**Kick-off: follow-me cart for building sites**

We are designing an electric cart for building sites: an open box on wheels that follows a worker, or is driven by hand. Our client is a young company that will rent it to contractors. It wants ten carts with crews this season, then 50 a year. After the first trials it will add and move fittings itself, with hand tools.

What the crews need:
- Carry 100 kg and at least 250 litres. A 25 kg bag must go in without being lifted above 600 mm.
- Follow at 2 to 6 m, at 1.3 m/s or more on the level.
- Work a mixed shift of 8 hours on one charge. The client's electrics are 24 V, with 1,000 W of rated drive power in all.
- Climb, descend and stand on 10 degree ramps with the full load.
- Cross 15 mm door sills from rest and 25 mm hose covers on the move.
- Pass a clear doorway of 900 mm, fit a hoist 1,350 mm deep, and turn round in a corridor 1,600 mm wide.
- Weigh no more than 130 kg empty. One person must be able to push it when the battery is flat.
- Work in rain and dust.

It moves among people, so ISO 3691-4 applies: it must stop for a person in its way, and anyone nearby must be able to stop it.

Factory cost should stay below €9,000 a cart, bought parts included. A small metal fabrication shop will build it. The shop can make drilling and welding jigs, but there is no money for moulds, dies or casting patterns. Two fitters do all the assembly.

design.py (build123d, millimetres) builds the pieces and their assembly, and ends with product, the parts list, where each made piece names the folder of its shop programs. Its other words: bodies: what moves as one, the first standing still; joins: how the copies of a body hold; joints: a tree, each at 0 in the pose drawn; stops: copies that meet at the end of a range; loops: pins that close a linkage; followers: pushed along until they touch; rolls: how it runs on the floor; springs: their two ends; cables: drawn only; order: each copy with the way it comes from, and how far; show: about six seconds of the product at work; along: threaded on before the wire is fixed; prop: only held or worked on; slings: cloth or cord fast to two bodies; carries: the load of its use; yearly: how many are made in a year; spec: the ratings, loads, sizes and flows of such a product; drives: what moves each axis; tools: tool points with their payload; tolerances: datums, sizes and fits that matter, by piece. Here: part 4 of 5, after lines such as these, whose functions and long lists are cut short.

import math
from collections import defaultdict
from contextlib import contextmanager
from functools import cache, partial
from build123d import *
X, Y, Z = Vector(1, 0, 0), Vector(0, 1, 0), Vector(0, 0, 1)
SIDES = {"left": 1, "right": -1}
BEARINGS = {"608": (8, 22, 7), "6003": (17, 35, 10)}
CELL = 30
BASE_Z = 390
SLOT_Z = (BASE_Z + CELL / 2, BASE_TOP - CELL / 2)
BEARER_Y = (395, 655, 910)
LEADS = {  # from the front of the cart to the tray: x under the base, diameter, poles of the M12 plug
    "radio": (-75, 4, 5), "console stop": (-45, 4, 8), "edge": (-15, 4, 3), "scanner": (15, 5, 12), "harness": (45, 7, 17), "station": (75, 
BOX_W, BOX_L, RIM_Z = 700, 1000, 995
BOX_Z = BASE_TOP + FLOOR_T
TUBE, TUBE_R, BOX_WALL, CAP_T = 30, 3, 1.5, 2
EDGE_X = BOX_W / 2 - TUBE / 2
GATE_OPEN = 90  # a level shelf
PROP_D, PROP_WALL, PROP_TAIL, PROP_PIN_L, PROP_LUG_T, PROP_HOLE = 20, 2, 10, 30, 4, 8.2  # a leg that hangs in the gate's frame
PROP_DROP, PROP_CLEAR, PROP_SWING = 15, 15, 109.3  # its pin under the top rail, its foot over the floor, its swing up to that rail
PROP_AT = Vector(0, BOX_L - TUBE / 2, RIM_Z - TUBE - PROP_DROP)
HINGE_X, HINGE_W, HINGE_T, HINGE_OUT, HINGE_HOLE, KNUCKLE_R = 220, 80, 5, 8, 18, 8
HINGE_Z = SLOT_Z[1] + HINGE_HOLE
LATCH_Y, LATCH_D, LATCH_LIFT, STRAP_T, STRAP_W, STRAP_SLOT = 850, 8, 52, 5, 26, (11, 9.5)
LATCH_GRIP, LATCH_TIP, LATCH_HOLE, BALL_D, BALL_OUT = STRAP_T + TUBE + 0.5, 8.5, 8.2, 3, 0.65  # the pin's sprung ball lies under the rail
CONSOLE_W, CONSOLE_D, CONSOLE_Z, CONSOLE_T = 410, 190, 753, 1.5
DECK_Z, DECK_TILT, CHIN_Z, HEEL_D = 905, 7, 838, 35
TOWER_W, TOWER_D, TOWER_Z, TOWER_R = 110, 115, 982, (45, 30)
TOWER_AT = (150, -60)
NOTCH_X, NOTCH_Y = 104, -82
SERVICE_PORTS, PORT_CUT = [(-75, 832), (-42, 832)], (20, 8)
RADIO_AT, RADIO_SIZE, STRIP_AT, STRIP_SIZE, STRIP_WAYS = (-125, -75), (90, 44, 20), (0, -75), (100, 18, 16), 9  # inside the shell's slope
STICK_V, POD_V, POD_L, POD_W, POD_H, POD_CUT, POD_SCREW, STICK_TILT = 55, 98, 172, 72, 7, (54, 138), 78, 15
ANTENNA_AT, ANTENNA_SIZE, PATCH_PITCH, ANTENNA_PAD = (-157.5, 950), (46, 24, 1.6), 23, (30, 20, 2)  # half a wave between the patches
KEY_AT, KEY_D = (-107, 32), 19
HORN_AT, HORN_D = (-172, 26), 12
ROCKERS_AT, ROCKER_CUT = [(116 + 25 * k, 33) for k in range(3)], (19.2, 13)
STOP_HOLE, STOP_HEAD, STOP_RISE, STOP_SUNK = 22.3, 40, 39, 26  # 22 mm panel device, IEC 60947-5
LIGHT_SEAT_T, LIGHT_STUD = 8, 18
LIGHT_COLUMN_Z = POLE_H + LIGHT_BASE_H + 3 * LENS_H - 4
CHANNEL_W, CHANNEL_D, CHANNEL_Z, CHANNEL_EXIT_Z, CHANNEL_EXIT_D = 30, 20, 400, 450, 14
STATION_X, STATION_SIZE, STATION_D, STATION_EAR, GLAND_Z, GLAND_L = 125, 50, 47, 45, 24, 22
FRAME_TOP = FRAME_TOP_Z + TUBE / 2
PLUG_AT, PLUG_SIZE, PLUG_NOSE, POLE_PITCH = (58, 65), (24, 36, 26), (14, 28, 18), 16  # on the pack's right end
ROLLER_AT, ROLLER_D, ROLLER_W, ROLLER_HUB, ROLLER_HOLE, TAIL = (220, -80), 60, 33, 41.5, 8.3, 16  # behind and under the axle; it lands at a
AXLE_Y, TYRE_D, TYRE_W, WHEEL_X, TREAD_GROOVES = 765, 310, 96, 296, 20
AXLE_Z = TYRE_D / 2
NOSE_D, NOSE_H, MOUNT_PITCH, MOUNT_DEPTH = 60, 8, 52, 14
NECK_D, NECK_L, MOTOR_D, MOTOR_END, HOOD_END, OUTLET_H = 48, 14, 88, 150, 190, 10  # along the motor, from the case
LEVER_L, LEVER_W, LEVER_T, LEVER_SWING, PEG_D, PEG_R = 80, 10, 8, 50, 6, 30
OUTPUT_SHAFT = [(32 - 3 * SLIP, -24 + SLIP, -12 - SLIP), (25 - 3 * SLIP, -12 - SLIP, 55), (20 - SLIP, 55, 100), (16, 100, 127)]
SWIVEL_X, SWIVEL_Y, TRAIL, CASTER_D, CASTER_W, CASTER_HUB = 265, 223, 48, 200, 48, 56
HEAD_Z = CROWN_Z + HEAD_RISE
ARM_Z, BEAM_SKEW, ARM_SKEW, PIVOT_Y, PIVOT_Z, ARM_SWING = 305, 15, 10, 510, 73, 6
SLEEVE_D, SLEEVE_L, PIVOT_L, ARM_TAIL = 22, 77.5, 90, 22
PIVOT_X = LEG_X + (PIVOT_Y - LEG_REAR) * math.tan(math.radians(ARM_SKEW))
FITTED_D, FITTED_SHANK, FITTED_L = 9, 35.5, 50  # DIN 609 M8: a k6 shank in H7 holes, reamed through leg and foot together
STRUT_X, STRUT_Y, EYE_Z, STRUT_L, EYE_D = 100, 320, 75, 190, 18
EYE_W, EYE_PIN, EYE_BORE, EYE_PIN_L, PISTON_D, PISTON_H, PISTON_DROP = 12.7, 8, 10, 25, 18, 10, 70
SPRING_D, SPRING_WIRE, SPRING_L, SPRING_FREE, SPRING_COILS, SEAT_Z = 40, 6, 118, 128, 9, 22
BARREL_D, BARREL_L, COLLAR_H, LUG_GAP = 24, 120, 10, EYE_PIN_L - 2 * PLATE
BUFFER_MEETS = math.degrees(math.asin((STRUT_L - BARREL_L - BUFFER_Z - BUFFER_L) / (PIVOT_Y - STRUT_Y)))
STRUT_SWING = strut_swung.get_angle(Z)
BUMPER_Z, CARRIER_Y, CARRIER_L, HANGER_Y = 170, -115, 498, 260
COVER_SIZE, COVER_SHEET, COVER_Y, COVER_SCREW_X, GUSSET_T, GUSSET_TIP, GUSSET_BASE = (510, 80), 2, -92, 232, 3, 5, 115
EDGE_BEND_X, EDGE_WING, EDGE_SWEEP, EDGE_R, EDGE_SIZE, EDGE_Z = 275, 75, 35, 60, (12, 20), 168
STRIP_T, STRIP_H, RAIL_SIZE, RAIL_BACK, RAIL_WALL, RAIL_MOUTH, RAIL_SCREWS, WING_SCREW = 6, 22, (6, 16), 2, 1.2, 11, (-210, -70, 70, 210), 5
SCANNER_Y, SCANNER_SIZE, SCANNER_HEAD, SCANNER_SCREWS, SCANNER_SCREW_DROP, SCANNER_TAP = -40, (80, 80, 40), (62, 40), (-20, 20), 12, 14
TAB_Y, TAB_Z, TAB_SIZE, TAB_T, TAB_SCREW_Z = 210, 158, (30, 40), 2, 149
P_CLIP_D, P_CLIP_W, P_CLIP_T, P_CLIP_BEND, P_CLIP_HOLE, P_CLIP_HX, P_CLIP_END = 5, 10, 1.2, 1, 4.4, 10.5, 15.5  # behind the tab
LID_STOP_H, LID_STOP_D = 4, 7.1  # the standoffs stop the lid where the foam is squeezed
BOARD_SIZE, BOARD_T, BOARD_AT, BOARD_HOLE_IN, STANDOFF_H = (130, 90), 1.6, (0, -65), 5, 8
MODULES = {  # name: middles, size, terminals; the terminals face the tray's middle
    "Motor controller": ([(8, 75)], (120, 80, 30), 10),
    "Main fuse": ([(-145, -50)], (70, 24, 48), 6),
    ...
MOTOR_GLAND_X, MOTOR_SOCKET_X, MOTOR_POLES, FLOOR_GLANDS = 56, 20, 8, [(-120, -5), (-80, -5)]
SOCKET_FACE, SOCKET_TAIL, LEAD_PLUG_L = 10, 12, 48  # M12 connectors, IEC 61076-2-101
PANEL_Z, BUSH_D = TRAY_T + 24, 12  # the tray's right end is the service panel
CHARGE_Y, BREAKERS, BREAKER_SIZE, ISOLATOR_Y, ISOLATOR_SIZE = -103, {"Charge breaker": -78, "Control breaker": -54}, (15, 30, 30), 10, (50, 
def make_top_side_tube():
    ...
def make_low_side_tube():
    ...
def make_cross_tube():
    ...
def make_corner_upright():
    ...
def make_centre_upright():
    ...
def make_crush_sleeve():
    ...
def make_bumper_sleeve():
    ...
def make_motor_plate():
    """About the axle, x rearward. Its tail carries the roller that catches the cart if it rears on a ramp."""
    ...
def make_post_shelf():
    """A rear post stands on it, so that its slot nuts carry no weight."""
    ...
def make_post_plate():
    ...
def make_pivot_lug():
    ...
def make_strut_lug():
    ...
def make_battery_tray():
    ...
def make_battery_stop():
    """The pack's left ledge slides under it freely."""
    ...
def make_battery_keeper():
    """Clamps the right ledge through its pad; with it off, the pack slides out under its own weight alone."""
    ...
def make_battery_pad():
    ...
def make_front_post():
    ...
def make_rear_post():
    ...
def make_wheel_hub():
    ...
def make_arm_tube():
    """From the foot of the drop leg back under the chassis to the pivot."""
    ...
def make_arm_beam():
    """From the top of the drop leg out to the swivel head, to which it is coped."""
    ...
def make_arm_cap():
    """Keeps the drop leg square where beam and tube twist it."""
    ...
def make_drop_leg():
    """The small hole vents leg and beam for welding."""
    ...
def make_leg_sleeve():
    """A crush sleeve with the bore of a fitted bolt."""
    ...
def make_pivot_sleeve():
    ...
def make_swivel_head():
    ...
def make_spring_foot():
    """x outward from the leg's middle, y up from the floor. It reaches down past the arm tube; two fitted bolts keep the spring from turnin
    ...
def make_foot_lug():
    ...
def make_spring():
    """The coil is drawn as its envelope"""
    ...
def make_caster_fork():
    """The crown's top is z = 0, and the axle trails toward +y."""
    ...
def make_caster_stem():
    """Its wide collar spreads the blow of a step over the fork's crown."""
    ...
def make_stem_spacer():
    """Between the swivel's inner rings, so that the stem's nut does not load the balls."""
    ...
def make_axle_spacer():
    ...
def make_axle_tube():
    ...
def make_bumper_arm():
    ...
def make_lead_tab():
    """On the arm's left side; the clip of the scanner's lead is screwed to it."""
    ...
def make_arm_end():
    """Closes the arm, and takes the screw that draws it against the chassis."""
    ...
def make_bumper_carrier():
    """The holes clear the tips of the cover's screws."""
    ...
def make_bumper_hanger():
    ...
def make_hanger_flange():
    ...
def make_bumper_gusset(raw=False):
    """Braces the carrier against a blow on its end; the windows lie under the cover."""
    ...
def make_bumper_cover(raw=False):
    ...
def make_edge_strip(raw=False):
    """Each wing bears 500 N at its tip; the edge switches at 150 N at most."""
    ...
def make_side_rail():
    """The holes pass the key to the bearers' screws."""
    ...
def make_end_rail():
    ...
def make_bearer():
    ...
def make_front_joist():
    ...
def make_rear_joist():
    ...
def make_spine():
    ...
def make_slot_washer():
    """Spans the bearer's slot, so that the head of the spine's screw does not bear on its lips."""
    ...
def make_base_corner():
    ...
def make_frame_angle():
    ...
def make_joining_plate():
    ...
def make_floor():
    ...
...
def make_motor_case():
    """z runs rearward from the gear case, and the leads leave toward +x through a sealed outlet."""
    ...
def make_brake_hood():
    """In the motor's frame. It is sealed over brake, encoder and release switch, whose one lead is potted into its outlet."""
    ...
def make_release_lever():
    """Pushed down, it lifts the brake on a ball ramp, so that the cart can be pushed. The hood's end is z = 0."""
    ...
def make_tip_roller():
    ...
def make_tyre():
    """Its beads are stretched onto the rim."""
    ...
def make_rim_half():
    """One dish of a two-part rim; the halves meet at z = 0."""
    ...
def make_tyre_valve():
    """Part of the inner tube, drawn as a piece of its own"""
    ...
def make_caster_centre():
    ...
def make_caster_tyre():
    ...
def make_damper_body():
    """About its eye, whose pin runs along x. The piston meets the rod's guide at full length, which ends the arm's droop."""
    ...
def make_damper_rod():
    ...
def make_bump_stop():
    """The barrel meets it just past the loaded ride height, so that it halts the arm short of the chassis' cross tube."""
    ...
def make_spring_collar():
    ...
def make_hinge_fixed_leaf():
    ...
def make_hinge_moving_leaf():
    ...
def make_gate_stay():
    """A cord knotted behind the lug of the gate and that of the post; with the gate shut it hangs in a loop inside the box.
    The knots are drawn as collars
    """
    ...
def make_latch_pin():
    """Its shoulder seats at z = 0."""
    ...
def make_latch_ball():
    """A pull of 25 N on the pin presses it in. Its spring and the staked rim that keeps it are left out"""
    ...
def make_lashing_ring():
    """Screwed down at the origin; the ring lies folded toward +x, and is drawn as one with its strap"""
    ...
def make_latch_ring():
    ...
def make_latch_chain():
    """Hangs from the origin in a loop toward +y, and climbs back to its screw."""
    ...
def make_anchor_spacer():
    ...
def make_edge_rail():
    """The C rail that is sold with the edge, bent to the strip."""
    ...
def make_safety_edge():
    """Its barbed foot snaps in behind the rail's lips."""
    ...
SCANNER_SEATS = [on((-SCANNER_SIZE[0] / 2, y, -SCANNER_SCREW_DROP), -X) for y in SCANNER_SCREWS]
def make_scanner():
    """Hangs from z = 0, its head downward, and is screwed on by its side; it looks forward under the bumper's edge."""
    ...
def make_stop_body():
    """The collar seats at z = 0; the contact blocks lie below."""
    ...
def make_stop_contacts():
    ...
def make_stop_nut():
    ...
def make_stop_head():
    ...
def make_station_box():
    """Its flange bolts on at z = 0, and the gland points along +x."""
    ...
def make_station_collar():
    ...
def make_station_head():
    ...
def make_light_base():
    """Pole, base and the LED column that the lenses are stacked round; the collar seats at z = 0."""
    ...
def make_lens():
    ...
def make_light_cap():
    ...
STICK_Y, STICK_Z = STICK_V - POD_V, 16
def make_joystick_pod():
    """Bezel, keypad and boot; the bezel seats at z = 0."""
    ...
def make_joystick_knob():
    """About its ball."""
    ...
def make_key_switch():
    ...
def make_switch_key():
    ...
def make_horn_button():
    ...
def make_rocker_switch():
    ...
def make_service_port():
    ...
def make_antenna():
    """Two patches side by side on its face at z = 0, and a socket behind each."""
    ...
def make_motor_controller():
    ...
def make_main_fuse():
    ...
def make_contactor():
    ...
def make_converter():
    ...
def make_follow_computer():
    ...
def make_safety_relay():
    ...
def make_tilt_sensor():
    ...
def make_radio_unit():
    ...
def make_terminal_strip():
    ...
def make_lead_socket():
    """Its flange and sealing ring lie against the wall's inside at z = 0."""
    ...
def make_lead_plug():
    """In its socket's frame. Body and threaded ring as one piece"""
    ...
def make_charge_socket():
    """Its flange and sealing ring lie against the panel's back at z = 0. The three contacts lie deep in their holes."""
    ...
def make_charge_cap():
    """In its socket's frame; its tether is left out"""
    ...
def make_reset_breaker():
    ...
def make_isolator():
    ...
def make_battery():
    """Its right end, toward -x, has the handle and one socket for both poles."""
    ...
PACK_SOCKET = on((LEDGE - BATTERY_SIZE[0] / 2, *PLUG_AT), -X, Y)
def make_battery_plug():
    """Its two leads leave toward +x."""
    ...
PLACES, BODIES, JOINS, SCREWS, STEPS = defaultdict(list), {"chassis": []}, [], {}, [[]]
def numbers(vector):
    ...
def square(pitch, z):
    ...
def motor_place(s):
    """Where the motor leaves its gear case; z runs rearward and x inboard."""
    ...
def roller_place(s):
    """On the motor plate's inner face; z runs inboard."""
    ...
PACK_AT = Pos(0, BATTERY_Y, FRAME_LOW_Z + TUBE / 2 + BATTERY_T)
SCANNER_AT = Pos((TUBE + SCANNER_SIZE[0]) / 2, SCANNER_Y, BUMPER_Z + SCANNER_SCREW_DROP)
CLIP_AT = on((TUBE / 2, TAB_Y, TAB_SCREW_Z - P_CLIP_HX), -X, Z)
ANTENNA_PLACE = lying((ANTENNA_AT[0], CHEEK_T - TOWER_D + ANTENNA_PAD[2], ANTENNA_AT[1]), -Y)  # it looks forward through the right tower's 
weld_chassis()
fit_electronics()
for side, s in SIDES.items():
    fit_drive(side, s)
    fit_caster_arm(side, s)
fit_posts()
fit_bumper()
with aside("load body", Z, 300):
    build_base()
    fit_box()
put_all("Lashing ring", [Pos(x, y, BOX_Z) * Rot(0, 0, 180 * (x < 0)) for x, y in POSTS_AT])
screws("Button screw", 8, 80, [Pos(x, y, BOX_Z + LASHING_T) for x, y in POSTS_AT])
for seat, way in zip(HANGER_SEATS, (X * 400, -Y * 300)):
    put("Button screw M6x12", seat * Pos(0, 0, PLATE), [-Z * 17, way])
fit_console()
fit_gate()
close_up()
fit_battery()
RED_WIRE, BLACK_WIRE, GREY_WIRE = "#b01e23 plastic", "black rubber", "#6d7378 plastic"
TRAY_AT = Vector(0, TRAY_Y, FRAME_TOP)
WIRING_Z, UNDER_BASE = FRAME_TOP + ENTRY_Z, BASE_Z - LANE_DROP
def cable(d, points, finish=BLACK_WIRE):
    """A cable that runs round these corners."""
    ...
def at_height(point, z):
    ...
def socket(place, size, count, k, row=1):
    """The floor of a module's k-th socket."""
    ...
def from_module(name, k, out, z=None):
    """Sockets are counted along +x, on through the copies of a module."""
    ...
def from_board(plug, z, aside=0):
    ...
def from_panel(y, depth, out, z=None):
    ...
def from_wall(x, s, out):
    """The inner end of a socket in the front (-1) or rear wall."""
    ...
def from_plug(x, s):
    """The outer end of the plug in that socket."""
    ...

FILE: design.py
def tray_cables():
    controller, fuses, contactors, converter, computer, relay, tilt = [partial(from_module, name) for name in MODULES]
    front = lambda lead, out, aside=0: from_wall(LEADS[lead][0] + aside, -1, out)
    motor = lambda side, out, aside=0: from_wall(SIDES[side] * MOTOR_SOCKET_X + aside, 1, out)
    breaker = lambda name, s, out, z=None: from_panel(BREAKERS[f"{name} breaker"] + 4 * s, BREAKER_SIZE[2], out, z)
    charge = lambda aside, out, z=None: from_panel(CHARGE_Y + aside, SOCKET_TAIL, out, z)
    isolator = lambda aside, out, z=None: from_panel(ISOLATOR_Y + aside, ISOLATOR_SIZE[2], out, z)

    def pole(s, gland, z):
        start = (PACK_AT * PACK_SOCKET * Pos(PLUG_SIZE[0] / 2, -s * POLE_PITCH / 2, PLUG_SIZE[2] / 2)).position
        under = at_height(TRAY_AT + gland, start.Z)
        return [start, Vector(start.X, under.Y, start.Z), under, at_height(under, FRAME_TOP + z)]

    links = [  # diameter, one end, the other end, colour
        (6, pole(1, FLOOR_GLANDS[0], PANEL_Z), fuses(5, 0)[:1], RED_WIRE),
        (6, fuses(0, 0)[:1], isolator(-14, 23.5), RED_WIRE),
        (6, isolator(14, 31.5), contactors(2, 0)[:1], RED_WIRE),
        (6, contactors(0, 19, 63), contactors(3, 19, 63), RED_WIRE),
        (6, contactors(5, 38), controller(0, 20), RED_WIRE),
        (6, pole(-1, FLOOR_GLANDS[1], 54), controller(1, 34, 54), BLACK_WIRE),
        (2.5, fuses(4, 20, 42), controller(2, 10, 42), BLACK_WIRE),
        (2, charge(3.5, 20), breaker("Charge", -1, 10), RED_WIRE),
        (2, breaker("Charge", 1, 15, 51), fuses(1, 10, 51), RED_WIRE),
        (2, charge(-3.5, 15, 51), fuses(2, 10, 51), BLACK_WIRE),
        (2, charge(0, 30, 49), relay(9, 10, 49), GREY_WIRE),
        (2, isolator(20, 10, 38), breaker("Control", 1, 10, 38), RED_WIRE),
        (2, breaker("Control", -1, 15, 53), from_board("supply", 53, -1.5), RED_WIRE),
        (2, fuses(3, 10, 38), from_board("supply", 38, 1.5), BLACK_WIRE),
        (3, from_board("converter", 31), converter(1, 10, 31), BLACK_WIRE),
        (3, converter(0, 10, 55), computer(3, 10, 55), BLACK_WIRE),
        (3, from_board("controller", 40), controller(9, 15, 40), GREY_WIRE),
        (3, from_board("computer", 36), computer(0, 10, 36), GREY_WIRE),
        (4, from_board("relay", 45), relay(4, 15, 45), GREY_WIRE),
        (3, contactors(1, 10, 49), relay(2, 10, 49), GREY_WIRE),
        (3, contactors(4, 15, 49), relay(3, 15, 49), GREY_WIRE),
        (3, front("radio", 15), computer(1, 10, 52), GREY_WIRE),
        (3, front("console stop", 10), relay(5, 15, 38), GREY_WIRE),
        (2, front("edge", 20), relay(6, 15, 32), GREY_WIRE),
        (3, front("scanner", 10, -2), relay(7, 10, 38), GREY_WIRE),
        (2, front("scanner", 10, 2), computer(2, 10, 32), GREY_WIRE),
        (5, front("harness", 17.5), from_board("console", 28)[:1], BLACK_WIRE),
        (3, front("station", 15), relay(8, 10, 38), GREY_WIRE),
        (3, tilt(0, 15), relay(10, 15), GREY_WIRE),
        (3, computer(4, 10, 42), relay(11, 10, 42), GREY_WIRE),
        *[(2, motor(side, 20, -3), from_board(f"{side} brake", 32), GREY_WIRE) for side in SIDES],
        *[(2, motor(side, 15), controller(k, 10, 33), GREY_WIRE) for side, k in zip(SIDES, (6, 5))],
        (2, motor("left", 25, 3), relay(0, 20, 32), GREY_WIRE),
        (2, motor("right", 10, 3), relay(1, 15, 32), GREY_WIRE),
    ]
    return [cable(d, one + other[::-1], finish) for d, one, other, finish in links]


def from_slope(middle, size, count, k, row, out):
    """Out of a socket in the console, down the slope (1) or up it."""
    start = socket(SLOPE.location * Pos(*middle), size, count, k, row)
    return [start, start + SLOPE.y_dir * row * out]


STOP_TERMINALS = [Vector(TOWER_AT[0] + s * 5, TOWER_AT[1], TOWER_Z - STOP_SUNK - 47) for s in (1, -1)]


def body_cables():
    """From the front of the cart along the underside of the base to the tray's sockets. The console's three leads begin with a service loop."""
    middle, loop_z, exit_z = -CHANNEL_D / 2, CONSOLE_Z + 55, CHANNEL_EXIT_Z

    def to_tray(lead, start):
        x = LEADS[lead][0]
        return [(x, start, UNDER_BASE), (x, BEARER_Y[0] + 25, UNDER_BASE), (x, BEARER_Y[0] + 65, WIRING_Z), from_plug(x, -1)]

    def down_and_round(s):
        """The two thin leads lie side by side, the radio's (-1) in front."""
        y, z = middle + 2.2 * s, exit_z + 3.2
        return [(1, y, exit_z + 60), (1, y, z), (-54, y, z), (-54, y, SLOT_Z[0]), (-100, y, SLOT_Z[0]), (-145 + s, y, UNDER_BASE - 4), (-172 + 3 * s, 30, UNDER_BASE)]

    strip = from_slope(STRIP_AT, STRIP_SIZE, STRIP_WAYS, STRIP_WAYS // 2, 1, 28)
    harness = [*strip, strip[1] + X * 120, (120, middle - 2, loop_z), (8, middle, loop_z), (8, middle, exit_z - 2.4), (-45, middle, exit_z - 2.4),
               (-45, middle, UNDER_BASE - 4), (70, 45, UNDER_BASE - 4), (LEADS["harness"][0], 100, UNDER_BASE), *to_tray("harness", HANGER_Y)]
    unit = from_slope(RADIO_AT, RADIO_SIZE, 2, 1, 1, 20)
    radio = [*unit, at_height(unit[1], loop_z + 30), (-170, middle - 12, loop_z + 30), (-170, middle - 2.2, loop_z - 10), (1, middle - 2.2, loop_z - 10),
             *down_and_round(-1), *to_tray("radio", HANGER_Y)]
    terminal = STOP_TERMINALS[0]
    console_stop = [terminal, at_height(terminal, loop_z + 55), (-90, terminal.Y + 25, loop_z + 55), (-90, middle + 2.2, loop_z + 15), (1, middle + 2.2, loop_z + 15),
                    *down_and_round(1), *to_tray("console stop", HANGER_Y + 40)]
    gland = Vector(STATION_X + STATION_SIZE / 2 + GLAND_L, -GLAND_Z, BASE_Z + CELL)
    station = [gland, gland + X * 20, at_height(gland + X * 20, UNDER_BASE - 2), *to_tray("station", HANGER_Y)]
    beside, under, on_top = -TUBE / 2 - 2.2, BUMPER_Z - TUBE / 2 - 5, BUMPER_Z + TUBE / 2 + 2.2  # this lead is tied along the top of the bumper's arm
    start = Vector(beside, CARRIER_Y - TUBE / 2 - STRIP_T - RAIL_SIZE[0] - 3, EDGE_Z - EDGE_SIZE[1] / 2)
    edge = [start, at_height(start, under - 5), (beside, GUSSET_TIP - 30, under - 5), (beside, GUSSET_TIP + 25, on_top + 2), (0, GUSSET_TIP + 50, on_top), (0, HANGER_Y - 60, on_top),
            (beside, HANGER_Y - 30, on_top), (beside, HANGER_Y - 10, on_top), (beside, HANGER_Y - 10, UNDER_BASE - 15), (beside, HANGER_Y + 45, UNDER_BASE - 15), *to_tray("edge", HANGER_Y + 90)]
    outlet = (SCANNER_AT * Pos(-25, SCANNER_SIZE[1] / 2, 8 - SCANNER_SIZE[2])).position  # this one runs under the arm and up the hanger's other side
    clip, left, rise = (CLIP_AT * Pos(0, 0, P_CLIP_T + P_CLIP_D / 2)).position, TUBE / 2 + 3, HANGER_Y - 8
    scanner = [outlet, outlet + Y * 15, (0, outlet.Y + 55, under), (0, TAB_Y - 80, under), clip - Y * 25, clip + Y * 18, (left, rise, clip.Z), (left, rise, UNDER_BASE - 15),
               (left, HANGER_Y + 45, UNDER_BASE - 15), *to_tray("scanner", HANGER_Y + 90)]
    leads = {"harness": (harness, BLACK_WIRE), "radio": (radio, GREY_WIRE), "console stop": (console_stop, GREY_WIRE), "station": (station, GREY_WIRE),
             "edge": (edge, BLACK_WIRE), "scanner": (scanner, BLACK_WIRE)}
    return [cable(LEADS[name][1], *lead) for name, lead in leads.items()]


def console_cables():
    """From the distribution block to each control, from the stick's off-centre contact by the key's contacts into the stop's lead, and from the radio unit to its antenna."""
    under = lambda at, depth: DECK.from_local_coords((*at, -depth))
    light, level = Vector(-TOWER_AT[0], TOWER_AT[1], TOWER_Z - LIGHT_STUD), CHIN_Z + 10  # six cores
    tops = [light, under(HORN_AT, 16), under(KEY_AT, 28), under((0, POD_V), 32), *[under(at, 20) for at in ROCKERS_AT]]
    ends = [[at_height(end, level + 7 * (end == light)), end] for end in tops]
    ends += [[Vector(CONSOLE_W / 2 - 45, y, z - 6 * k), Vector(CONSOLE_W / 2 - 16, y, z)] for k, (y, z) in enumerate(SERVICE_PORTS)]
    cables = []
    for k, end in enumerate(ends):
        start = from_slope(STRIP_AT, STRIP_SIZE, STRIP_WAYS, k, -1, 14)
        cables.append(cable(5 if end[1] == light else 3, [*start, at_height(start[1], end[0].Z), *end], GREY_WIRE))
    key, stop = under((KEY_AT[0] + 6, KEY_AT[1]), 28), STOP_TERMINALS[1]
    cables.append(cable(3, [key, at_height(key, level + 20), at_height(stop, level + 25), stop], GREY_WIRE))
    stick, key = under((-15, STICK_V), 32), under((KEY_AT[0], KEY_AT[1] + 6), 28)
    cables.append(cable(2.5, [stick, at_height(stick, level + 12), at_height(key, level + 12), key], GREY_WIRE))
    for k, s in enumerate((-1, 1)):
        start = from_slope(RADIO_AT, RADIO_SIZE, 2, k, -1, 10)
        end = (ANTENNA_PLACE * Pos(s * PATCH_PITCH / 2, 0, -ANTENNA_SIZE[2] - 4)).position
        rise = Vector(end.X, NOTCH_Y + 4, end.Z)
        cables.append(cable(2, [*start, at_height(start[1], level + 16), at_height(rise, level + 30), rise, end]))
    return cables


# ---------------------------------------------------------------- The product

BLACK, WHITE, SILVER = "#17181a paint", "#dfe6ea paint", "#b4b9bd paint"


def made(material, finish, *names):
    return {name: {"folder": name.lower().replace(" ", "_"), "material": material, "finish": finish} for name in names}


def unit(name, material, finish, grams, *threads):
    return {"bought": name, "material": material, "finish": finish, "grams": grams, **({"threads": list(threads)} if threads else {})}


def thread(d, pitch, start, end, male=False):
    return {"male": male, "d": d, "pitch": pitch, "from": numbers(start), "to": numbers(end)}


def both(entry):
    """The entries of the left and the right side; n is the number of that side's copies."""
    return [item for n, (side, s) in enumerate(SIDES.items(), 1) for item in entry(side, s, n)]


def joint(name, kind, parent, at, axis, **words):
    return {"name": name, "type": kind, "on": parent, "moves": name, "at": numbers(at), "axis": numbers(axis), **words}


MOTOR = "wheelchair gear motor 24 V 500 W, 26 A, 32:1, 90 rpm, IP65, with encoder and a spring-applied brake of 2 N m whose hand release has a detent and a switch"
CASTER = "caster wheel 200 x 48, rubber tread, 150 kg"
DAMPER = "oil damper 190 between eyes of 10, threaded body, with rebound stop and a buffer of 70 Shore A"
BONDED_SEAL = "bonded seal M6, 6.7 x 11 x 1, nitrile, 400 bar"
HINGE = "torque hinge 80 x 60, 12 N m, for M6, holes on 30"
LATCH = "detent pin 8 x 35 with ring and sprung ball, stainless, 25 N to draw"
EDGE = "switching safety edge 18 x 20 in its C rail, with 8k2 end resistor, 24 V, IP65"
CHARGE = "charge socket M16, rear mounting, three touch-proof female contacts, 10 A, IP68, with screw cap"
STOP = "emergency stop button for a 22 mm hole, head 40, 2 NC, 24 V 6 A, IP66"
STATION = "emergency stop station 50 x 50, flanged, 2 NC, IP65"
LIGHT = "tower light 24 V 5 W, three LED tiers with buzzer, pole mount, IP65"
JOYSTICK = "joystick with keypad, Hall effect, 5 V, two opposed outputs an axis and an off-centre contact, IP65"
KEY_SWITCH = "key switch 19 mm, off, hand, follow and a sprung start position, 24 V 5 A, IP65"
BUSH_THREAD, ENTRY_THREAD = thread(BUSH_D, 1, (0, 0, 0), Z * 9, male=True), thread(16, 1.5, (0, 0, 0), Z * SOCKET_FACE, male=True)
POLES = sorted({poles for _, poles in WALL_SOCKETS})

PIECES = {
    **made("mild steel S235", BLACK, "Top side tube", "Low side tube", "Cross tube", "Corner upright", "Centre upright", "Motor plate", "Post plate", "Pivot lug",
           "Strut lug", "Battery tray", "Battery stop", "Battery keeper", "Pivot sleeve", "Foot lug", "Arm cap", "Post shelf", "Crush sleeve", "Bumper sleeve",
           "Leg sleeve"),
    **made("structural steel S355", BLACK, "Caster fork", "Arm tube", "Arm beam", "Drop leg", "Swivel head", "Spring foot"),
    **made("structural steel S355", WHITE, "Latch strap"),
    **made("structural steel S355", SILVER, "Bumper arm", "Edge strip"),
    **made("mild steel S235", SILVER, "Arm end", "Bumper carrier", "Bumper hanger", "Hanger flange", "Bumper gusset", "Lead tab"),
    **made("mild steel S235", WHITE, "Box post", "Tube cap", "Bottom side rail", "Bottom front rail", "Top side rail", "Top front rail", "Gate stile", "Gate top rail",
           "Gate bottom rail", "Gate rib", "Rib cap", "Post lug", "Gate lug", "Prop lug", "Console hanger"),
    "Carrier cap": {"folder": "tube_cap", "material": "mild steel S235", "finish": SILVER},
    **made("steel DC01", WHITE, "Side panel", "Front panel", "Gate sheet", "Console shell", "Console back"),
    **made("aluminium 5052-H32", BLACK, "Electronics tray", "Tray end", "Socket end", "Tray lid"),
    **made("aluminium 6063-T6", "aluminium", "Side rail", "End rail", "Bearer", "Spine", "Base corner", "Front post", "Rear post", "Cable channel", "Gate prop"),
    **made("aluminium 5052-H32", "aluminium", "Floor", "Floor hatch", "Joining plate", "Channel foot"),
    **made("aluminium 5052-H32", WHITE, "Bumper cover"),
    **made("aluminium 6061-T6", "aluminium", "Anchor spacer"),
    **made("alloy steel 42CrMo4", "blackened steel", "Caster stem"),
    **made("steel C45", "zinc steel", "Wheel hub"),
    **made("mild steel S235", "zinc steel", "Stem spacer", "Axle spacer", "Axle tube", "Frame angle", "Slot washer"),
    **made("PA12", WHITE, "Left cheek", "Right cheek"),
    **made("PA12", "black plastic", "Cable saddle"),
    **made("spring steel", "#c81e28 paint", "Spring"),
    **made("foam", "black rubber", "Battery pad", "Tray gasket", "Console seal"),
    **made("aluminium 5052-H32", "aluminium", "Front joist", "Rear joist"),
    **made("FR4", "green plastic", "Vehicle board"),
    **SCREWS,
    **{f"Lock nut M{d}": {"bought": f"ISO10511 M{d}"} for d in LOCK_NUTS},
    **{f"Washer M{d}": {"bought": f"ISO7089 M{d}"} for d in WASHERS},
    **{f"Clinch nut M{d}": {"bought": f"CLINCH M{d}"} for d in CLINCH_NUTS},
    **{f"Bearing {size} {ring}": {"bought": f"BEARING {size}"} for size in BEARINGS for ring in ("inner", "outer")},
    "Key 6x32": unit("parallel key DIN6885 A 6 x 6 x 32, steel C45", "steel", "steel", 8.6),
    "Clinch stud": {"bought": "STUD M4x10", "finish": WHITE},
    "Standoff": {"bought": f"STANDOFF M3x{STANDOFF_H}"},
    "Lid stop": {"bought": f"STANDOFF M4x{LID_STOP_H}"},
    "Rivet nut": unit("blind rivet nut M3, flat head, sheet 0.5-2, steel", "steel", "zinc steel", 0.9, thread(3, 0.5, Z * -4.5, Z * -8.2)),
    "Bonded seal ring": unit(BONDED_SEAL, "zinc steel", "zinc steel", 0.32),
    "Bonded seal lip": unit(BONDED_SEAL, "rubber", "black", 0.023),
    "Light nut": unit("panel nut M16 x 1.5", "steel", "zinc steel", 18, thread(16, 1.5, (0, 0, 0), Z * 8)),
    "Hammer nut": unit("hammer nut for profile 30, slot 8, M6, steel", "steel", "zinc steel", 3.2, thread(6, 1, Z * 1.6, Z * -4.2)),
    "Tube plug": unit("ribbed end plug for square tube 30 x 30 x 2", "LDPE", "black plastic", 5),
    "Pivot bush": unit("flanged composite bush 12 x 14 x 12, flange 20", "steel", "steel", 5),
    "Pivot screw": unit("shoulder screw 12 x 90, M10, ISO 7379, 12.9", "steel", "blackened steel", 104, thread(10, 1.5, (0, 0, 0), Z * -16, male=True)),
    "Fitted bolt": unit("hexagon fitted bolt DIN 609 M8 x 50, shank 9 k6, 8.8", "steel", "zinc steel", 29, thread(8, 1.25, Z * -FITTED_SHANK, Z * -FITTED_L, male=True)),
    "Eye bush": unit("flanged composite bush 8 x 10 x 5.5, flange 15", "steel", "steel", 1.9),

    **{name: unit(f"shoulder screw 8 x {length}, M6, ISO 7379, 12.9", "steel", "blackened steel", grams, thread(6, 1, (0, 0, 0), Z * -11, male=True))
       for name, length, grams in (("Strut screw", EYE_PIN_L, 17), ("Prop screw", PROP_PIN_L, 19))},
    "Prop foot": unit("rubber ferrule for 20 tube, foot 30, with steel insert", "rubber", "black rubber", 18),
    "Lead clip": {**unit("nylon P-clip 5 mm, 10 wide, M4, black", "PA6", "black plastic", 0.6), "flexible": True},
    "Gear case": unit(MOTOR, "aluminium", "aluminium", 2700, *[thread(6, 1, p.position, p.position - Z * MOUNT_DEPTH) for p in square(MOUNT_PITCH, 0)]),
    "Output shaft": unit(MOTOR, "steel", "steel", 460, thread(16, 2, Z * OUTPUT_SHAFT[-1][1], Z * OUTPUT_SHAFT[-1][2], male=True)),
    "Motor case": unit(MOTOR, "steel", BLACK, 3550),
    "Brake hood": unit(MOTOR, "aluminium", BLACK, 750),
    "Release lever": unit(MOTOR, "zinc", "#c81e28 paint", 60),
    "Tip roller": unit("polyamide wheel 60 x 33, plain bore 12, 150 kg", "PA6", "black plastic", 100),
    "Tyre": unit("pneumatic tyre 4.10-6 with tube, 310 x 96, 150 kg", "rubber", "#1c1c1e rubber", 1500),
    "Tyre valve": unit("bent valve stem TR87 of the inner tube", "brass", "zinc steel", 12),
    "Rim half": unit("split rim half 6 inch, four holes on 70", "steel", BLACK, 520),
    "Caster centre": unit(CASTER, "PP", "#8d979e plastic", 330),
    "Caster tyre": unit(CASTER, "TPU", "#6f7a82 plastic", 560),
    "Damper body": unit(DAMPER, "steel", "blackened steel", 260, thread(BARREL_D, 1.5, Z * -20, Z * -BARREL_L, male=True)),
    "Damper rod": unit(DAMPER, "steel", "blackened steel", 140),
    "Bump stop": unit(DAMPER, "rubber", "black rubber", 12),
    "Spring collar": unit("preload collar M24 x 1.5", "aluminium", BLACK, 26, thread(BARREL_D, 1.5, Z * COLLAR_H, Z * -4)),
    "Lock ring": unit("lock nut M24 x 1.5, thin", "aluminium", BLACK, 7, thread(BARREL_D, 1.5, (0, 0, 0), Z * 6)),
    "Hinge fixed leaf": unit(HINGE, "steel", "zinc steel", 150),
    "Hinge moving leaf": unit(HINGE, "steel", "zinc steel", 110),
    "Gate stay": unit("braided polyester cord 6 mm, 6 kN, 700 long", "cord", "black fabric", 18),
    "Lashing ring": unit("folding lashing ring on a strap, one hole 9, 2.5 kN", "steel", "zinc steel", 50),
    "Latch pin": unit(LATCH, "stainless steel", "stainless steel", 20),
    "Latch ball": unit(LATCH, "stainless steel", "stainless steel", 0.11),
    "Latch ring": unit(LATCH, "stainless steel", "stainless steel", 1.5),
    "Latch chain": unit("link chain DIN5685-A 2 x 12, 22 links, 25 kg, zinc-plated", "mild steel", "zinc steel", 19),
    "Edge rail": unit(EDGE, "aluminium", "aluminium", 85),
    "Safety edge": unit(EDGE, "rubber EPDM", "#1c1c1e rubber", 190),
    "Scanner": unit("safety laser scanner 275 degrees, type 3, PL d, 24 V 4 W, switched fields to 3 m, two safety outputs, 75 ms, IP65", "aluminium", BLACK, 650,
                    *[thread(6, 1, seat.position, seat.position + X * SCANNER_TAP) for seat in SCANNER_SEATS]),
    "Stop body": unit(STOP, "PA6", "black plastic", 16, thread(22, 1.5, (0, 0, 0), Z * -13, male=True)),
    "Stop head": unit(STOP, "PC", "#d8323a plastic", 18),
    "Stop nut": unit(STOP, "PA6", "black plastic", 3, thread(22, 1.5, (0, 0, 0), Z * 6)),
    "Stop contacts": unit(STOP, "PA6", "dark grey plastic", 30),
    "Station box": unit(STATION, "PC", "#d5d9d6 plastic", 110),
    "Station collar": unit(STATION, "PC", "#e6b422 plastic", 6),
    "Station head": unit(STATION, "PC", "#d8323a plastic", 20),
    "Light base": unit(LIGHT, "ABS", "#e4e8ea plastic", 150, thread(16, 1.5, (0, 0, 0), Z * -LIGHT_STUD, male=True), thread(3, 0.5, Z * LIGHT_COLUMN_Z, Z * (LIGHT_COLUMN_Z - 10))),
    "Green lens": unit(LIGHT, "PC", "#12a06a plastic", 35),
    "Amber lens": unit(LIGHT, "PC", "#f5a623 plastic", 35),
    "Red lens": unit(LIGHT, "PC", "#e8303a plastic", 35),
    "Light cap": unit(LIGHT, "ABS", "#e4e8ea plastic", 18),
    "Joystick pod": unit(JOYSTICK, "ABS", "#25282c plastic", 240),
    "Joystick knob": unit(JOYSTICK, "ABS", "#1a1b1d plastic", 20),
    "Key switch": unit(KEY_SWITCH, "zinc", "chrome", 40, thread(KEY_D, 1, (0, 0, 0), Z * -14, male=True)),
    "Switch key": unit(KEY_SWITCH, "ABS", "black plastic", 6),
    "Key switch nut": unit("panel nut M19 x 1", "brass", "chrome", 4, thread(KEY_D, 1, (0, 0, 0), Z * 3)),
    "Horn button": unit("push button 12 mm, 24 V 1 A, IP67", "PA6", "#c9ced2 plastic", 6, thread(HORN_D, 0.75, (0, 0, 0), Z * -10, male=True)),
    "Horn button nut": unit("panel nut M12 x 0.75", "brass", "chrome", 0.9, thread(HORN_D, 0.75, (0, 0, 0), Z * 2)),
    "Rocker switch": unit("sealed snap-in rocker switch 21 x 15, 24 V 6 A, IP65", "PA6", "black plastic", 4),
    "Service port": unit("USB type A panel charger, 24 V to 5 V 1 A, short-circuit proof", "ABS", "#5a6066 plastic", 5),
    "Antenna": unit("ultra-wideband antenna board 6.5 GHz, two patches 23 mm apart", "FR4", "green plastic", 4),
    # The radio unit is bought as a set with the handset that the worker carries
    "Radio unit": unit("ultra-wideband follow receiver, two antennas, 5 V 1 W, with its paired handset: follows at 1 to 7 m, remote control to 30 m", "ABS", "black plastic", 70),
    "Terminal strip": unit("distribution block, 9 plug-in ways, 24 V 5 A", "PA6", "grey plastic", 30),
    "Motor controller": unit("two-channel DC motor controller 24 V, 50 A a channel, with precharge from its key input", "aluminium", "aluminium", 520),
    "Main fuse": unit("covered fuse block 32 V with minus bar and bolt-down fuse 100 A", "PA6", "black plastic", 80),
    "Isolator": unit("sealed toggle circuit breaker and battery isolator 32 V 60 A, IP67", "PA6", "black plastic", 70, BUSH_THREAD),
    **{name: unit(f"sealed push-to-reset circuit breaker 32 V {amps} A, IP67", "PA6", "black plastic", 20, BUSH_THREAD) for name, amps in zip(BREAKERS, (7, 4))},
    "Breaker nut": unit("sealing panel nut M12 x 1", "brass", "chrome", 2, thread(BUSH_D, 1, (0, 0, 0), Z * 3)),
    "Contactor": unit("DC contactor 100 A with mirror contact, coil 24 V 3 W", "PA6", "black plastic", 180),
    "Converter": unit("DC converter 24 V to 12 V, 5 A", "aluminium", "aluminium", 80),
    "Follow computer": unit("fanless computer 12 V 10 W", "aluminium", BLACK, 280),
    "Safety relay": unit("programmable safety relay 24 V 4 W, 6 A, with two-channel inputs, 8k2 edge input, speed monitor for two encoders, two analogue inputs, "
                         "six field outputs, monitored reset and contactor feedback", "PC", "yellow plastic", 250),
    "Tilt sensor": unit("safety tilt sensor, gyro-compensated, two channels 4 to 20 mA, 0.3 degrees, PL d, 24 V 1 W", "aluminium", BLACK, 60),
    "Battery": unit("LiFePO4 battery 25.6 V 40 Ah with protection board and thermistor, 60 A, 100 A peak", "ABS", "#1b1c1e plastic", 9000),
    "Battery plug": unit("keyed two-pole battery plug 120 A, angled", "PC", "grey plastic", 60),
    "Charge socket": unit(CHARGE, "PA6", "black plastic", 9, thread(16, 1.5, (0, 0, 0), Z * 12, male=True)),
    "Charge cap": unit(CHARGE, "PA6", "black plastic", 2.5, thread(16, 1.5, Z * 6, Z * 12)),
    **{f"Socket {n}": unit(f"panel socket M12, {n} poles, rear mounting, IP67", "brass", "chrome", 20, ENTRY_THREAD, thread(12, 1, Z * 1, Z * SOCKET_FACE)) for n in POLES},
    **{f"Plug {n}": unit(f"moulded plug M12, {n} poles, IP67", "TPU", "black plastic", 12, thread(12, 1, Z * 2, Z * SOCKET_FACE, male=True)) for n in POLES},
    "Socket nut": unit("panel nut M16 x 1.5, thin", "brass", "chrome", 2.8, thread(16, 1.5, (0, 0, 0), Z * 3)),
    **{f"Gland {leads}x{d}": unit(f"cable gland M16 x 1.5, nylon, IP68, insert for {leads} x {d} mm", "PA6", "black plastic", 6.4, thread(16, 1.5, (0, 0, 0), Z * -7, male=True))
       for leads, d in ((1, 6), (2, 4))},
    "Gland nut": unit("gland locknut M16 x 1.5, nylon", "PA6", "black plastic", 1.3, thread(16, 1.5, (0, 0, 0), Z * 5)),
    "Channel grommet": {**unit("slit snap-in rubber grommet 14 x 12", "rubber", "black rubber", 0.8), "flexible": True},
}


def copies(piece, shape):
    return [place * shape for place in PLACES[piece]]


if __name__ == "__main__":
    assembly = Compound(children=[
        *copies("Low side tube", make_low_side_tube()),  # Low side tube
        *copies("Cross tube", make_cross_tube()),  # Cross tube
        *copies("Crush sleeve", make_crush_sleeve()),  # Crush sleeve
        *copies("Battery tray", make_battery_tray()),  # Battery tray
        *copies("Centre upright", make_centre_upright()),  # Centre upright
        *copies("Bumper sleeve", make_bumper_sleeve()),  # Bumper sleeve
        *copies("Corner upright", make_corner_upright()),  # Corner upright
        *copies("Motor plate", make_motor_plate()),  # Motor plate
        *copies("Top side tube", make_top_side_tube()),  # Top side tube
        *copies("Post plate", make_post_plate()),  # Post plate
        *copies("Post shelf", make_post_shelf()),  # Post shelf
        *copies("Pivot lug", make_pivot_lug()),  # Pivot lug
        *copies("Strut lug", make_strut_lug()),  # Strut lug
        *copies("Tube plug", make_tube_plug()),  # Tube plug
        *copies("Electronics tray", make_electronics_tray()),  # Electronics tray
        *copies("Socket end", make_socket_end()),  # Socket end
        *copies("Tray end", make_tray_end()),  # Tray end
        *copies("Lid stop", make_lid_stop()),  # Lid stop
        *copies("Standoff", make_standoff()),  # Standoff
        *copies("Gland 2x4", make_gland(2, 4)),  # Gland 2x4
        *copies("Gland 1x6", make_gland(1, 6)),  # Gland 1x6
        *copies("Gland nut", make_panel_nut(16, 22, 5)),  # Gland nut
        *copies("Socket 3", make_lead_socket()),  # Socket 3
        *copies("Socket 4", make_lead_socket()),  # Socket 4
        *copies("Socket 5", make_lead_socket()),  # Socket 5
        *copies("Socket 8", make_lead_socket()),  # Socket 8
        *copies("Socket 12", make_lead_socket()),  # Socket 12
        *copies("Socket 17", make_lead_socket()),  # Socket 17
        *copies("Charge socket", make_charge_socket()),  # Charge socket
        *copies("Socket nut", make_panel_nut(16, 19, 3)),  # Socket nut
        *copies("Charge cap", make_charge_cap()),  # Charge cap
        *copies("Isolator", make_isolator()),  # Isolator
        *copies("Charge breaker", make_reset_breaker()),  # Charge breaker
        *copies("Control breaker", make_reset_breaker()),  # Control breaker
        *copies("Breaker nut", make_panel_nut(BUSH_D, 15, 3)),  # Breaker nut
        *copies("Motor controller", make_motor_controller()),  # Motor controller
        *copies("Main fuse", make_main_fuse()),  # Main fuse
        *copies("Contactor", make_contactor()),  # Contactor
        *copies("Converter", make_converter()),  # Converter
        *copies("Follow computer", make_follow_computer()),  # Follow computer
        *copies("Safety relay", make_safety_relay()),  # Safety relay
        *copies("Tilt sensor", make_tilt_sensor()),  # Tilt sensor
        *copies("Vehicle board", make_vehicle_board()),  # Vehicle board
        *copies("Bonded seal ring", make_bonded_seal_ring()),  # Bonded seal ring
        *copies("Bonded seal lip", make_bonded_seal_lip()),  # Bonded seal lip
        *copies("Tray gasket", make_tray_gasket()),  # Tray gasket
        *copies("Gear case", make_gear_case()),  # Gear case
        *copies("Output shaft", make_output_shaft()),  # Output shaft
        *copies("Key 6x32", make_key(6, 32)),  # Key 6x32
        *copies("Motor case", make_motor_case()),  # Motor case
        *copies("Brake hood", make_brake_hood()),  # Brake hood
        *copies("Release lever", make_release_lever()),  # Release lever
        *copies("Tip roller", make_tip_roller()),  # Tip roller
        *copies("Wheel hub", make_wheel_hub()),  # Wheel hub
        *copies("Tyre", make_tyre()),  # Tyre
        *copies("Rim half", make_rim_half()),  # Rim half
        *copies("Tyre valve", make_tyre_valve()),  # Tyre valve
        *copies("Arm tube", make_arm_tube()),  # Arm tube
        *copies("Pivot sleeve", make_pivot_sleeve()),  # Pivot sleeve
        *copies("Arm cap", make_arm_cap()),  # Arm cap
        *copies("Arm beam", make_arm_beam()),  # Arm beam
        *copies("Swivel head", make_swivel_head()),  # Swivel head
        *copies("Drop leg", make_drop_leg()),  # Drop leg
        *copies("Leg sleeve", make_leg_sleeve()),  # Leg sleeve
        *copies("Pivot bush", make_flanged_bush(12, 14, 12, 20)),  # Pivot bush
        *copies("Spring foot", make_spring_foot()),  # Spring foot
        *copies("Foot lug", make_foot_lug()),  # Foot lug
        *copies("Bearing 6003 outer", make_bearing("6003", "outer")),  # Bearing 6003 outer
        *copies("Bearing 6003 inner", make_bearing("6003", "inner")),  # Bearing 6003 inner
        *copies("Stem spacer", make_stem_spacer()),  # Stem spacer
        *copies("Caster fork", make_caster_fork()),  # Caster fork
        *copies("Caster stem", make_caster_stem()),  # Caster stem
        *copies("Caster centre", make_caster_centre()),  # Caster centre
        *copies("Caster tyre", make_caster_tyre()),  # Caster tyre
        *copies("Bearing 608 outer", make_bearing("608", "outer")),  # Bearing 608 outer
        *copies("Bearing 608 inner", make_bearing("608", "inner")),  # Bearing 608 inner
        *copies("Axle tube", make_axle_tube()),  # Axle tube
        *copies("Axle spacer", make_axle_spacer()),  # Axle spacer
        *copies("Damper body", make_damper_body()),  # Damper body
        *copies("Damper rod", make_damper_rod()),  # Damper rod
        *copies("Bump stop", make_bump_stop()),  # Bump stop
        *copies("Spring", make_spring()),  # Spring
        *copies("Spring collar", make_spring_collar()),  # Spring collar
        *copies("Lock ring", make_panel_nut(BARREL_D, 32, 6)),  # Lock ring
        *copies("Eye bush", make_flanged_bush(EYE_PIN, EYE_BORE, 5.5, 15)),  # Eye bush
        *copies("Strut screw", make_shoulder_screw(EYE_PIN, EYE_PIN_L)),  # Strut screw
        *copies("Pivot screw", make_shoulder_screw(12, PIVOT_L)),  # Pivot screw
        *copies("Front post", make_front_post()),  # Front post
        *copies("Rear post", make_rear_post()),  # Rear post
        *copies("Bumper arm", make_bumper_arm()),  # Bumper arm
        *copies("Arm end", make_arm_end()),  # Arm end
        *copies("Lead tab", make_lead_tab()),  # Lead tab
        *copies("Bumper carrier", make_bumper_carrier()),  # Bumper carrier
        *copies("Bumper hanger", make_bumper_hanger()),  # Bumper hanger
        *copies("Hanger flange", make_hanger_flange()),  # Hanger flange
        *copies("Bumper gusset", make_bumper_gusset()),  # Bumper gusset
        *copies("Carrier cap", make_tube_cap()),  # Carrier cap
        *copies("Bumper cover", make_bumper_cover()),  # Bumper cover
        *copies("Edge strip", make_edge_strip()),  # Edge strip
        *copies("Edge rail", make_edge_rail()),  # Edge rail
        *copies("Safety edge", make_safety_edge()),  # Safety edge
        *copies("Scanner", make_scanner()),  # Scanner
        *copies("Lead clip", make_lead_clip()),  # Lead clip
        *copies("Side rail", make_side_rail()),  # Side rail
        *copies("Bearer", make_bearer()),  # Bearer
        *copies("Front joist", make_front_joist()),  # Front joist
        *copies("Rear joist", make_rear_joist()),  # Rear joist
        *copies("Spine", make_spine()),  # Spine
        *copies("Slot washer", make_slot_washer()),  # Slot washer
        *copies("End rail", make_end_rail()),  # End rail
        *copies("Frame angle", make_frame_angle()),  # Frame angle
        *copies("Base corner", make_base_corner()),  # Base corner
        *copies("Floor", make_floor()),  # Floor
        *copies("Cable saddle", make_cable_saddle()),  # Cable saddle
        *copies("Front panel", make_front_panel()),  # Front panel
        *copies("Bottom front rail", make_bottom_front_rail()),  # Bottom front rail
        *copies("Top front rail", make_top_front_rail()),  # Top front rail
        *copies("Console hanger", make_console_hanger()),  # Console hanger
        *copies("Box post", make_box_post()),  # Box post
        *copies("Bottom side rail", make_bottom_side_rail()),  # Bottom side rail
        *copies("Top side rail", make_top_side_rail()),  # Top side rail
        *copies("Side panel", make_side_panel()),  # Side panel
        *copies("Tube cap", make_tube_cap()),  # Tube cap
        *copies("Post lug", make_post_lug()),  # Post lug
        *copies("Joining plate", make_joining_plate()),  # Joining plate
        *copies("Lashing ring", make_lashing_ring()),  # Lashing ring
        *copies("Cable channel", make_cable_channel()),  # Cable channel
        *copies("Channel foot", make_channel_foot()),  # Channel foot
        *copies("Channel grommet", make_channel_grommet()),  # Channel grommet
        *copies("Station box", make_station_box()),  # Station box
        *copies("Station collar", make_station_collar()),  # Station collar
        *copies("Station head", make_station_head()),  # Station head
        *copies("Console back", make_console_back()),  # Console back
        *copies("Radio unit", make_radio_unit()),  # Radio unit
        *copies("Terminal strip", make_terminal_strip()),  # Terminal strip
        *copies("Console shell", make_console_shell()),  # Console shell
        *copies("Console seal", make_console_seal()),  # Console seal
        *copies("Left cheek", make_left_cheek()),  # Left cheek
        *copies("Right cheek", make_right_cheek()),  # Right cheek
        *copies("Joystick pod", make_joystick_pod()),  # Joystick pod
        *copies("Joystick knob", make_joystick_knob()),  # Joystick knob
        *copies("Key switch", make_key_switch()),  # Key switch
        *copies("Switch key", make_switch_key()),  # Switch key
        *copies("Key switch nut", make_panel_nut(KEY_D, 22, 3)),  # Key switch nut
        *copies("Horn button", make_horn_button()),  # Horn button
        *copies("Horn button nut", make_panel_nut(HORN_D, 14, 2)),  # Horn button nut
        *copies("Rocker switch", make_rocker_switch()),  # Rocker switch
        *copies("Service port", make_service_port()),  # Service port
        *copies("Stop body", make_stop_body()),  # Stop body
        *copies("Stop head", make_stop_head()),  # Stop head
        *copies("Stop nut", make_stop_nut()),  # Stop nut
        *copies("Stop contacts", make_stop_contacts()),  # Stop contacts
        *copies("Green lens", make_lens()),  # Green lens
        *copies("Amber lens", make_lens()),  # Amber lens
        *copies("Red lens", make_lens()),  # Red lens
        *copies("Light cap", make_light_cap()),  # Light cap
        *copies("Light base", make_light_base()),  # Light base
        *copies("Light nut", make_panel_nut(16, 24, 8)),  # Light nut
        *copies("Antenna", make_antenna()),  # Antenna
        *copies("Gate bottom rail", make_gate_bottom_rail()),  # Gate bottom rail
        *copies("Gate stile", make_gate_stile()),  # Gate stile
        *copies("Gate top rail", make_gate_top_rail()),  # Gate top rail
        *copies("Gate sheet", make_gate_sheet()),  # Gate sheet
        *copies("Gate rib", make_gate_rib()),  # Gate rib
        *copies("Rib cap", make_rib_cap()),  # Rib cap
        *copies("Latch strap", make_latch_strap()),  # Latch strap
        *copies("Gate lug", make_gate_lug()),  # Gate lug
        *copies("Prop lug", make_prop_lug()),  # Prop lug
        *copies("Gate prop", make_gate_prop()),  # Gate prop
        *copies("Prop foot", make_prop_foot()),  # Prop foot
        *copies("Prop screw", make_shoulder_screw(8, PROP_PIN_L)),  # Prop screw
        *copies("Hinge fixed leaf", make_hinge_fixed_leaf()),  # Hinge fixed leaf
        *copies("Hinge moving leaf", make_hinge_moving_leaf()),  # Hinge moving leaf
        *copies("Gate stay", make_gate_stay()),  # Gate stay
        *copies("Latch pin", make_latch_pin()),  # Latch pin
        *copies("Latch ball", make_latch_ball()),  # Latch ball
        *copies("Latch ring", make_latch_ring()),  # Latch ring
        *copies("Rivet nut", make_rivet_nut()),  # Rivet nut
        *copies("Anchor spacer", make_anchor_spacer()),  # Anchor spacer
        *copies("Latch chain", make_latch_chain()),  # Latch chain
        *copies("Plug 3", make_lead_plug()),  # Plug 3
        *copies("Plug 4", make_lead_plug()),  # Plug 4
        *copies("Plug 5", make_lead_plug()),  # Plug 5
        *copies("Plug 8", make_lead_plug()),  # Plug 8
        *copies("Plug 12", make_lead_plug()),  # Plug 12
        *copies("Plug 17", make_lead_plug()),  # Plug 17
        *copies("Tray lid", make_tray_lid()),  # Tray lid
        *copies("Floor hatch", make_floor_hatch()),  # Floor hatch
        *copies("Battery stop", make_battery_stop()),  # Battery stop
        *copies("Battery", make_battery()),  # Battery
        *copies("Battery keeper", make_battery_keeper()),  # Battery keeper
        *copies("Battery pad", make_battery_pad()),  # Battery pad
        *copies("Battery plug", make_battery_plug()),  # Battery plug
        *copies("Button screw M3x6", make_button_screw(3, 6)),  # Button screw M3x6
        *copies("Button screw M3x20", make_button_screw(3, 20)),  # Button screw M3x20
        *copies("Button screw M4x6", make_button_screw(4, 6)),  # Button screw M4x6
        *copies("Button screw M4x8", make_button_screw(4, 8)),  # Button screw M4x8
        *copies("Button screw M4x12", make_button_screw(4, 12)),  # Button screw M4x12
        *copies("Button screw M6x10", make_button_screw(6, 10)),  # Button screw M6x10
        *copies("Button screw M6x12", make_button_screw(6, 12)),  # Button screw M6x12
        *copies("Button screw M6x16", make_button_screw(6, 16)),  # Button screw M6x16
        *copies("Button screw M6x40", make_button_screw(6, 40)),  # Button screw M6x40
        *copies("Button screw M6x45", make_button_screw(6, 45)),  # Button screw M6x45
        *copies("Button screw M8x20", make_button_screw(8, 20)),  # Button screw M8x20
        *copies("Button screw M8x80", make_button_screw(8, 80)),  # Button screw M8x80
        *copies("Cap screw M3x8", make_cap_screw(3, 8)),  # Cap screw M3x8
        *copies("Cap screw M3x10", make_cap_screw(3, 10)),  # Cap screw M3x10
        *copies("Cap screw M4x6", make_cap_screw(4, 6)),  # Cap screw M4x6
        *copies("Cap screw M6x20", make_cap_screw(6, 20)),  # Cap screw M6x20
        *copies("Cap screw M6x45", make_cap_screw(6, 45)),  # Cap screw M6x45
        *copies("Cap screw M8x50", make_cap_screw(8, 50)),  # Cap screw M8x50
        *copies("Sunk screw M3x6", make_sunk_screw(3, 6)),  # Sunk screw M3x6
        *copies("Clinch stud", make_clinch_stud()),  # Clinch stud
        *copies("Clinch nut M3", make_clinch_nut(3)),  # Clinch nut M3
        *copies("Clinch nut M4", make_clinch_nut(4)),  # Clinch nut M4
        *copies("Hammer nut", make_hammer_nut()),  # Hammer nut
        *copies("Hex bolt M8x16", make_hex_bolt(8, 16)),  # Hex bolt M8x16
        *copies("Hex bolt M8x65", make_hex_bolt(8, 65)),  # Hex bolt M8x65
        *copies("Hex bolt M8x100", make_hex_bolt(8, 100)),  # Hex bolt M8x100
        *copies("Fitted bolt", make_fitted_bolt()),  # Fitted bolt
        *copies("Lock nut M4", make_lock_nut(4)),  # Lock nut M4
        *copies("Lock nut M6", make_lock_nut(6)),  # Lock nut M6
        *copies("Lock nut M8", make_lock_nut(8)),  # Lock nut M8
        *copies("Lock nut M10", make_lock_nut(10)),  # Lock nut M10
        *copies("Lock nut M12", make_lock_nut(12)),  # Lock nut M12
        *copies("Lock nut M16", make_lock_nut(16)),  # Lock nut M16
        *copies("Washer M6", make_washer(6)),  # Washer M6
        *copies("Washer M8", make_washer(8)),  # Washer M8
        *copies("Washer M10", make_washer(10)),  # Washer M10
        *copies("Washer M12", make_washer(12)),  # Washer M12
        *copies("Washer M16", make_washer(16)),  # Washer M16
    ])

product = {
    "name": "Follow-me site cart",
    "yearly": 50,
    "pieces": PIECES,
    "bodies": BODIES,
    # Screws without a lock nut are set with medium thread locker
    "joins": JOINS,
    "tolerances": {"together": [["Spring foot", "Leg sleeve"]]},

    "joints": [
        *both(lambda side, s, n: [
            joint(f"{side} wheel", "hinge", "chassis", (s * WHEEL_X, AXLE_Y, AXLE_Z), X),
            joint(f"{side} release", "hinge", "chassis", (motor_place(s) * Pos(0, 0, HOOD_END)).position, -Y * s, range=[0, LEVER_SWING],
                  holds_by=[f"Release lever-{n}", f"Brake hood-{n}"]),
            joint(f"{side} roller", "hinge", "chassis", (roller_place(s) * Pos(0, 0, ROLLER_HUB / 2)).position, X),
            joint(f"{side} arm", "hinge", "chassis", (s * PIVOT_X, PIVOT_Y, PIVOT_Z), -X, range=[0, ARM_SWING]),
            joint(f"{side} damper", "hinge", "chassis", (s * STRUT_X, STRUT_Y, EYE_Z + STRUT_L), X, range=[0, round(STRUT_SWING, 2)]),
            joint(f"{side} rod", "slide", f"{side} damper", (s * STRUT_X, STRUT_Y, EYE_Z), Z),
            joint(f"{side} swivel", "hinge", f"{side} arm", (s * SWIVEL_X, SWIVEL_Y, HEAD_Z), Z),
            joint(f"{side} caster", "hinge", f"{side} swivel", (s * SWIVEL_X, SWIVEL_Y + TRAIL, CASTER_D / 2), X),
            joint(f"{side} latch", "slide", "chassis", (s * EDGE_X, LATCH_Y, RIM_Z), Z, range=[0, LATCH_LIFT], comes_out=True,
                  holds_by=[f"Latch ball-{n}", f"Top side rail-{n}"]),
            joint(f"{side} ball", "slide", f"{side} latch", PLACES["Latch ball"][n - 1].position, -Y * s, range=[0, BALL_OUT]),
        ]),
        # The hinges' 24 N m hold the gate, which weighs 20 N m when level, at any angle; open, the stays carry it and 50 kg.
        # If that load lifts the empty cart's nose, the prop lands after 1.2 degrees and carries the shelf
        joint("tailgate", "hinge", "chassis", (0, BOX_L + HINGE_OUT, HINGE_Z), -X, range=[0, GATE_OPEN], holds_by=["Hinge moving leaf-1", "Hinge fixed leaf-1"],
              after={f"{side} latch": LATCH_LIFT for side in SIDES}),
        joint("prop", "hinge", "tailgate", PROP_AT, X, range=[0, PROP_SWING]),  # it hangs by its own weight, its foot against the sheet
        joint("joystick", "ball", "chassis", DECK.from_local_coords((0, STICK_V, STICK_Z)), DECK.z_dir, range=[-STICK_TILT, STICK_TILT], holds_by="hand"),
    ],
    "stops": [
        *both(lambda side, s, n: [
            {"joint": f"{side} arm", "at": 0, "between": [f"Damper rod-{n}", f"Damper body-{n}"]},
            {"joint": f"{side} arm", "at": round(BUFFER_MEETS, 2), "between": [f"Bump stop-{n}", f"Damper body-{n}"]},  # the rest of the swing squeezes the rubber
            *[{"joint": f"{side} release", "at": end, "between": [f"Release lever-{n}", f"Brake hood-{n}"]} for end in (0, LEVER_SWING)],
        ]),
        {"joint": "tailgate", "at": 0, "between": ["Latch strap-1", "Top side rail-1"]},
        {"joint": "prop", "at": 0, "between": ["Prop foot-1", "Gate sheet-1"]},
        {"joint": "prop", "at": PROP_SWING, "between": ["Gate prop-1", "Gate top rail-1"]},
    ],
    "followers": both(lambda side, s, n: [{"joint": f"{side} ball", "between": [f"Latch ball-{n}", f"Top side rail-{n}"], "toward": -1}]),
    "loops": both(lambda side, s, n: [{"between": [f"{side} rod", f"{side} arm"], "at": [s * STRUT_X, STRUT_Y, EYE_Z], "axis": [1, 0, 0]}]),
    "springs": both(lambda side, s, n: [
        {"copy": f"Spring-{n}", "from": [f"{side} rod", [s * STRUT_X, STRUT_Y, EYE_Z + SEAT_Z]], "to": [f"{side} damper", [s * STRUT_X, STRUT_Y, EYE_Z + SEAT_Z + SPRING_L]]},
    ]),
    # The stays end the tailgate's range. The chains are steel links that fold as a cord does
    "slings": both(lambda side, s, n: [[f"Gate stay-{n}", "chassis", "tailgate"], [f"Latch chain-{n}", "chassis", f"{side} latch"]]),
    # 1.66 N m x 32 x 0.72 at the wheel; the controller limits the current to 46 A. With the full load, each wheel needs 12 N m to
    # speed up at 0.5 m/s2 on the level, and 32 N m on a ramp of 10 degrees; each brake holds 64 N m. On ramps the load is lashed
    # midway between the four rings; the braked tyres are rated at a friction of 0.6. Steps: 20 mm from rest, 30 mm at 0.8 m/s,
    # where each caster takes up to 1.8 kN, and 150 to 200 N m at its crown.
    "drives": both(lambda side, s, n: [{"joint": f"{side} wheel", "by": [f"Gear case-{n}", f"Output shaft-{n}"], "rated": 38, "peak": 70, "speed": 540, "brake": True}]),
    "rolls": {"along": [0, -1, 0], "wheels": both(lambda side, s, n: [[f"{side} wheel", f"Tyre-{n}"], [f"{side} caster", f"Caster tyre-{n}"]])},
    "tools": [{"on": "Floor-1", "at": [0, BOX_L / 2, BOX_Z], "payload_kg": 100}],
    "carries": [{"on": ["Floor-1"], "newtons": 1000}],
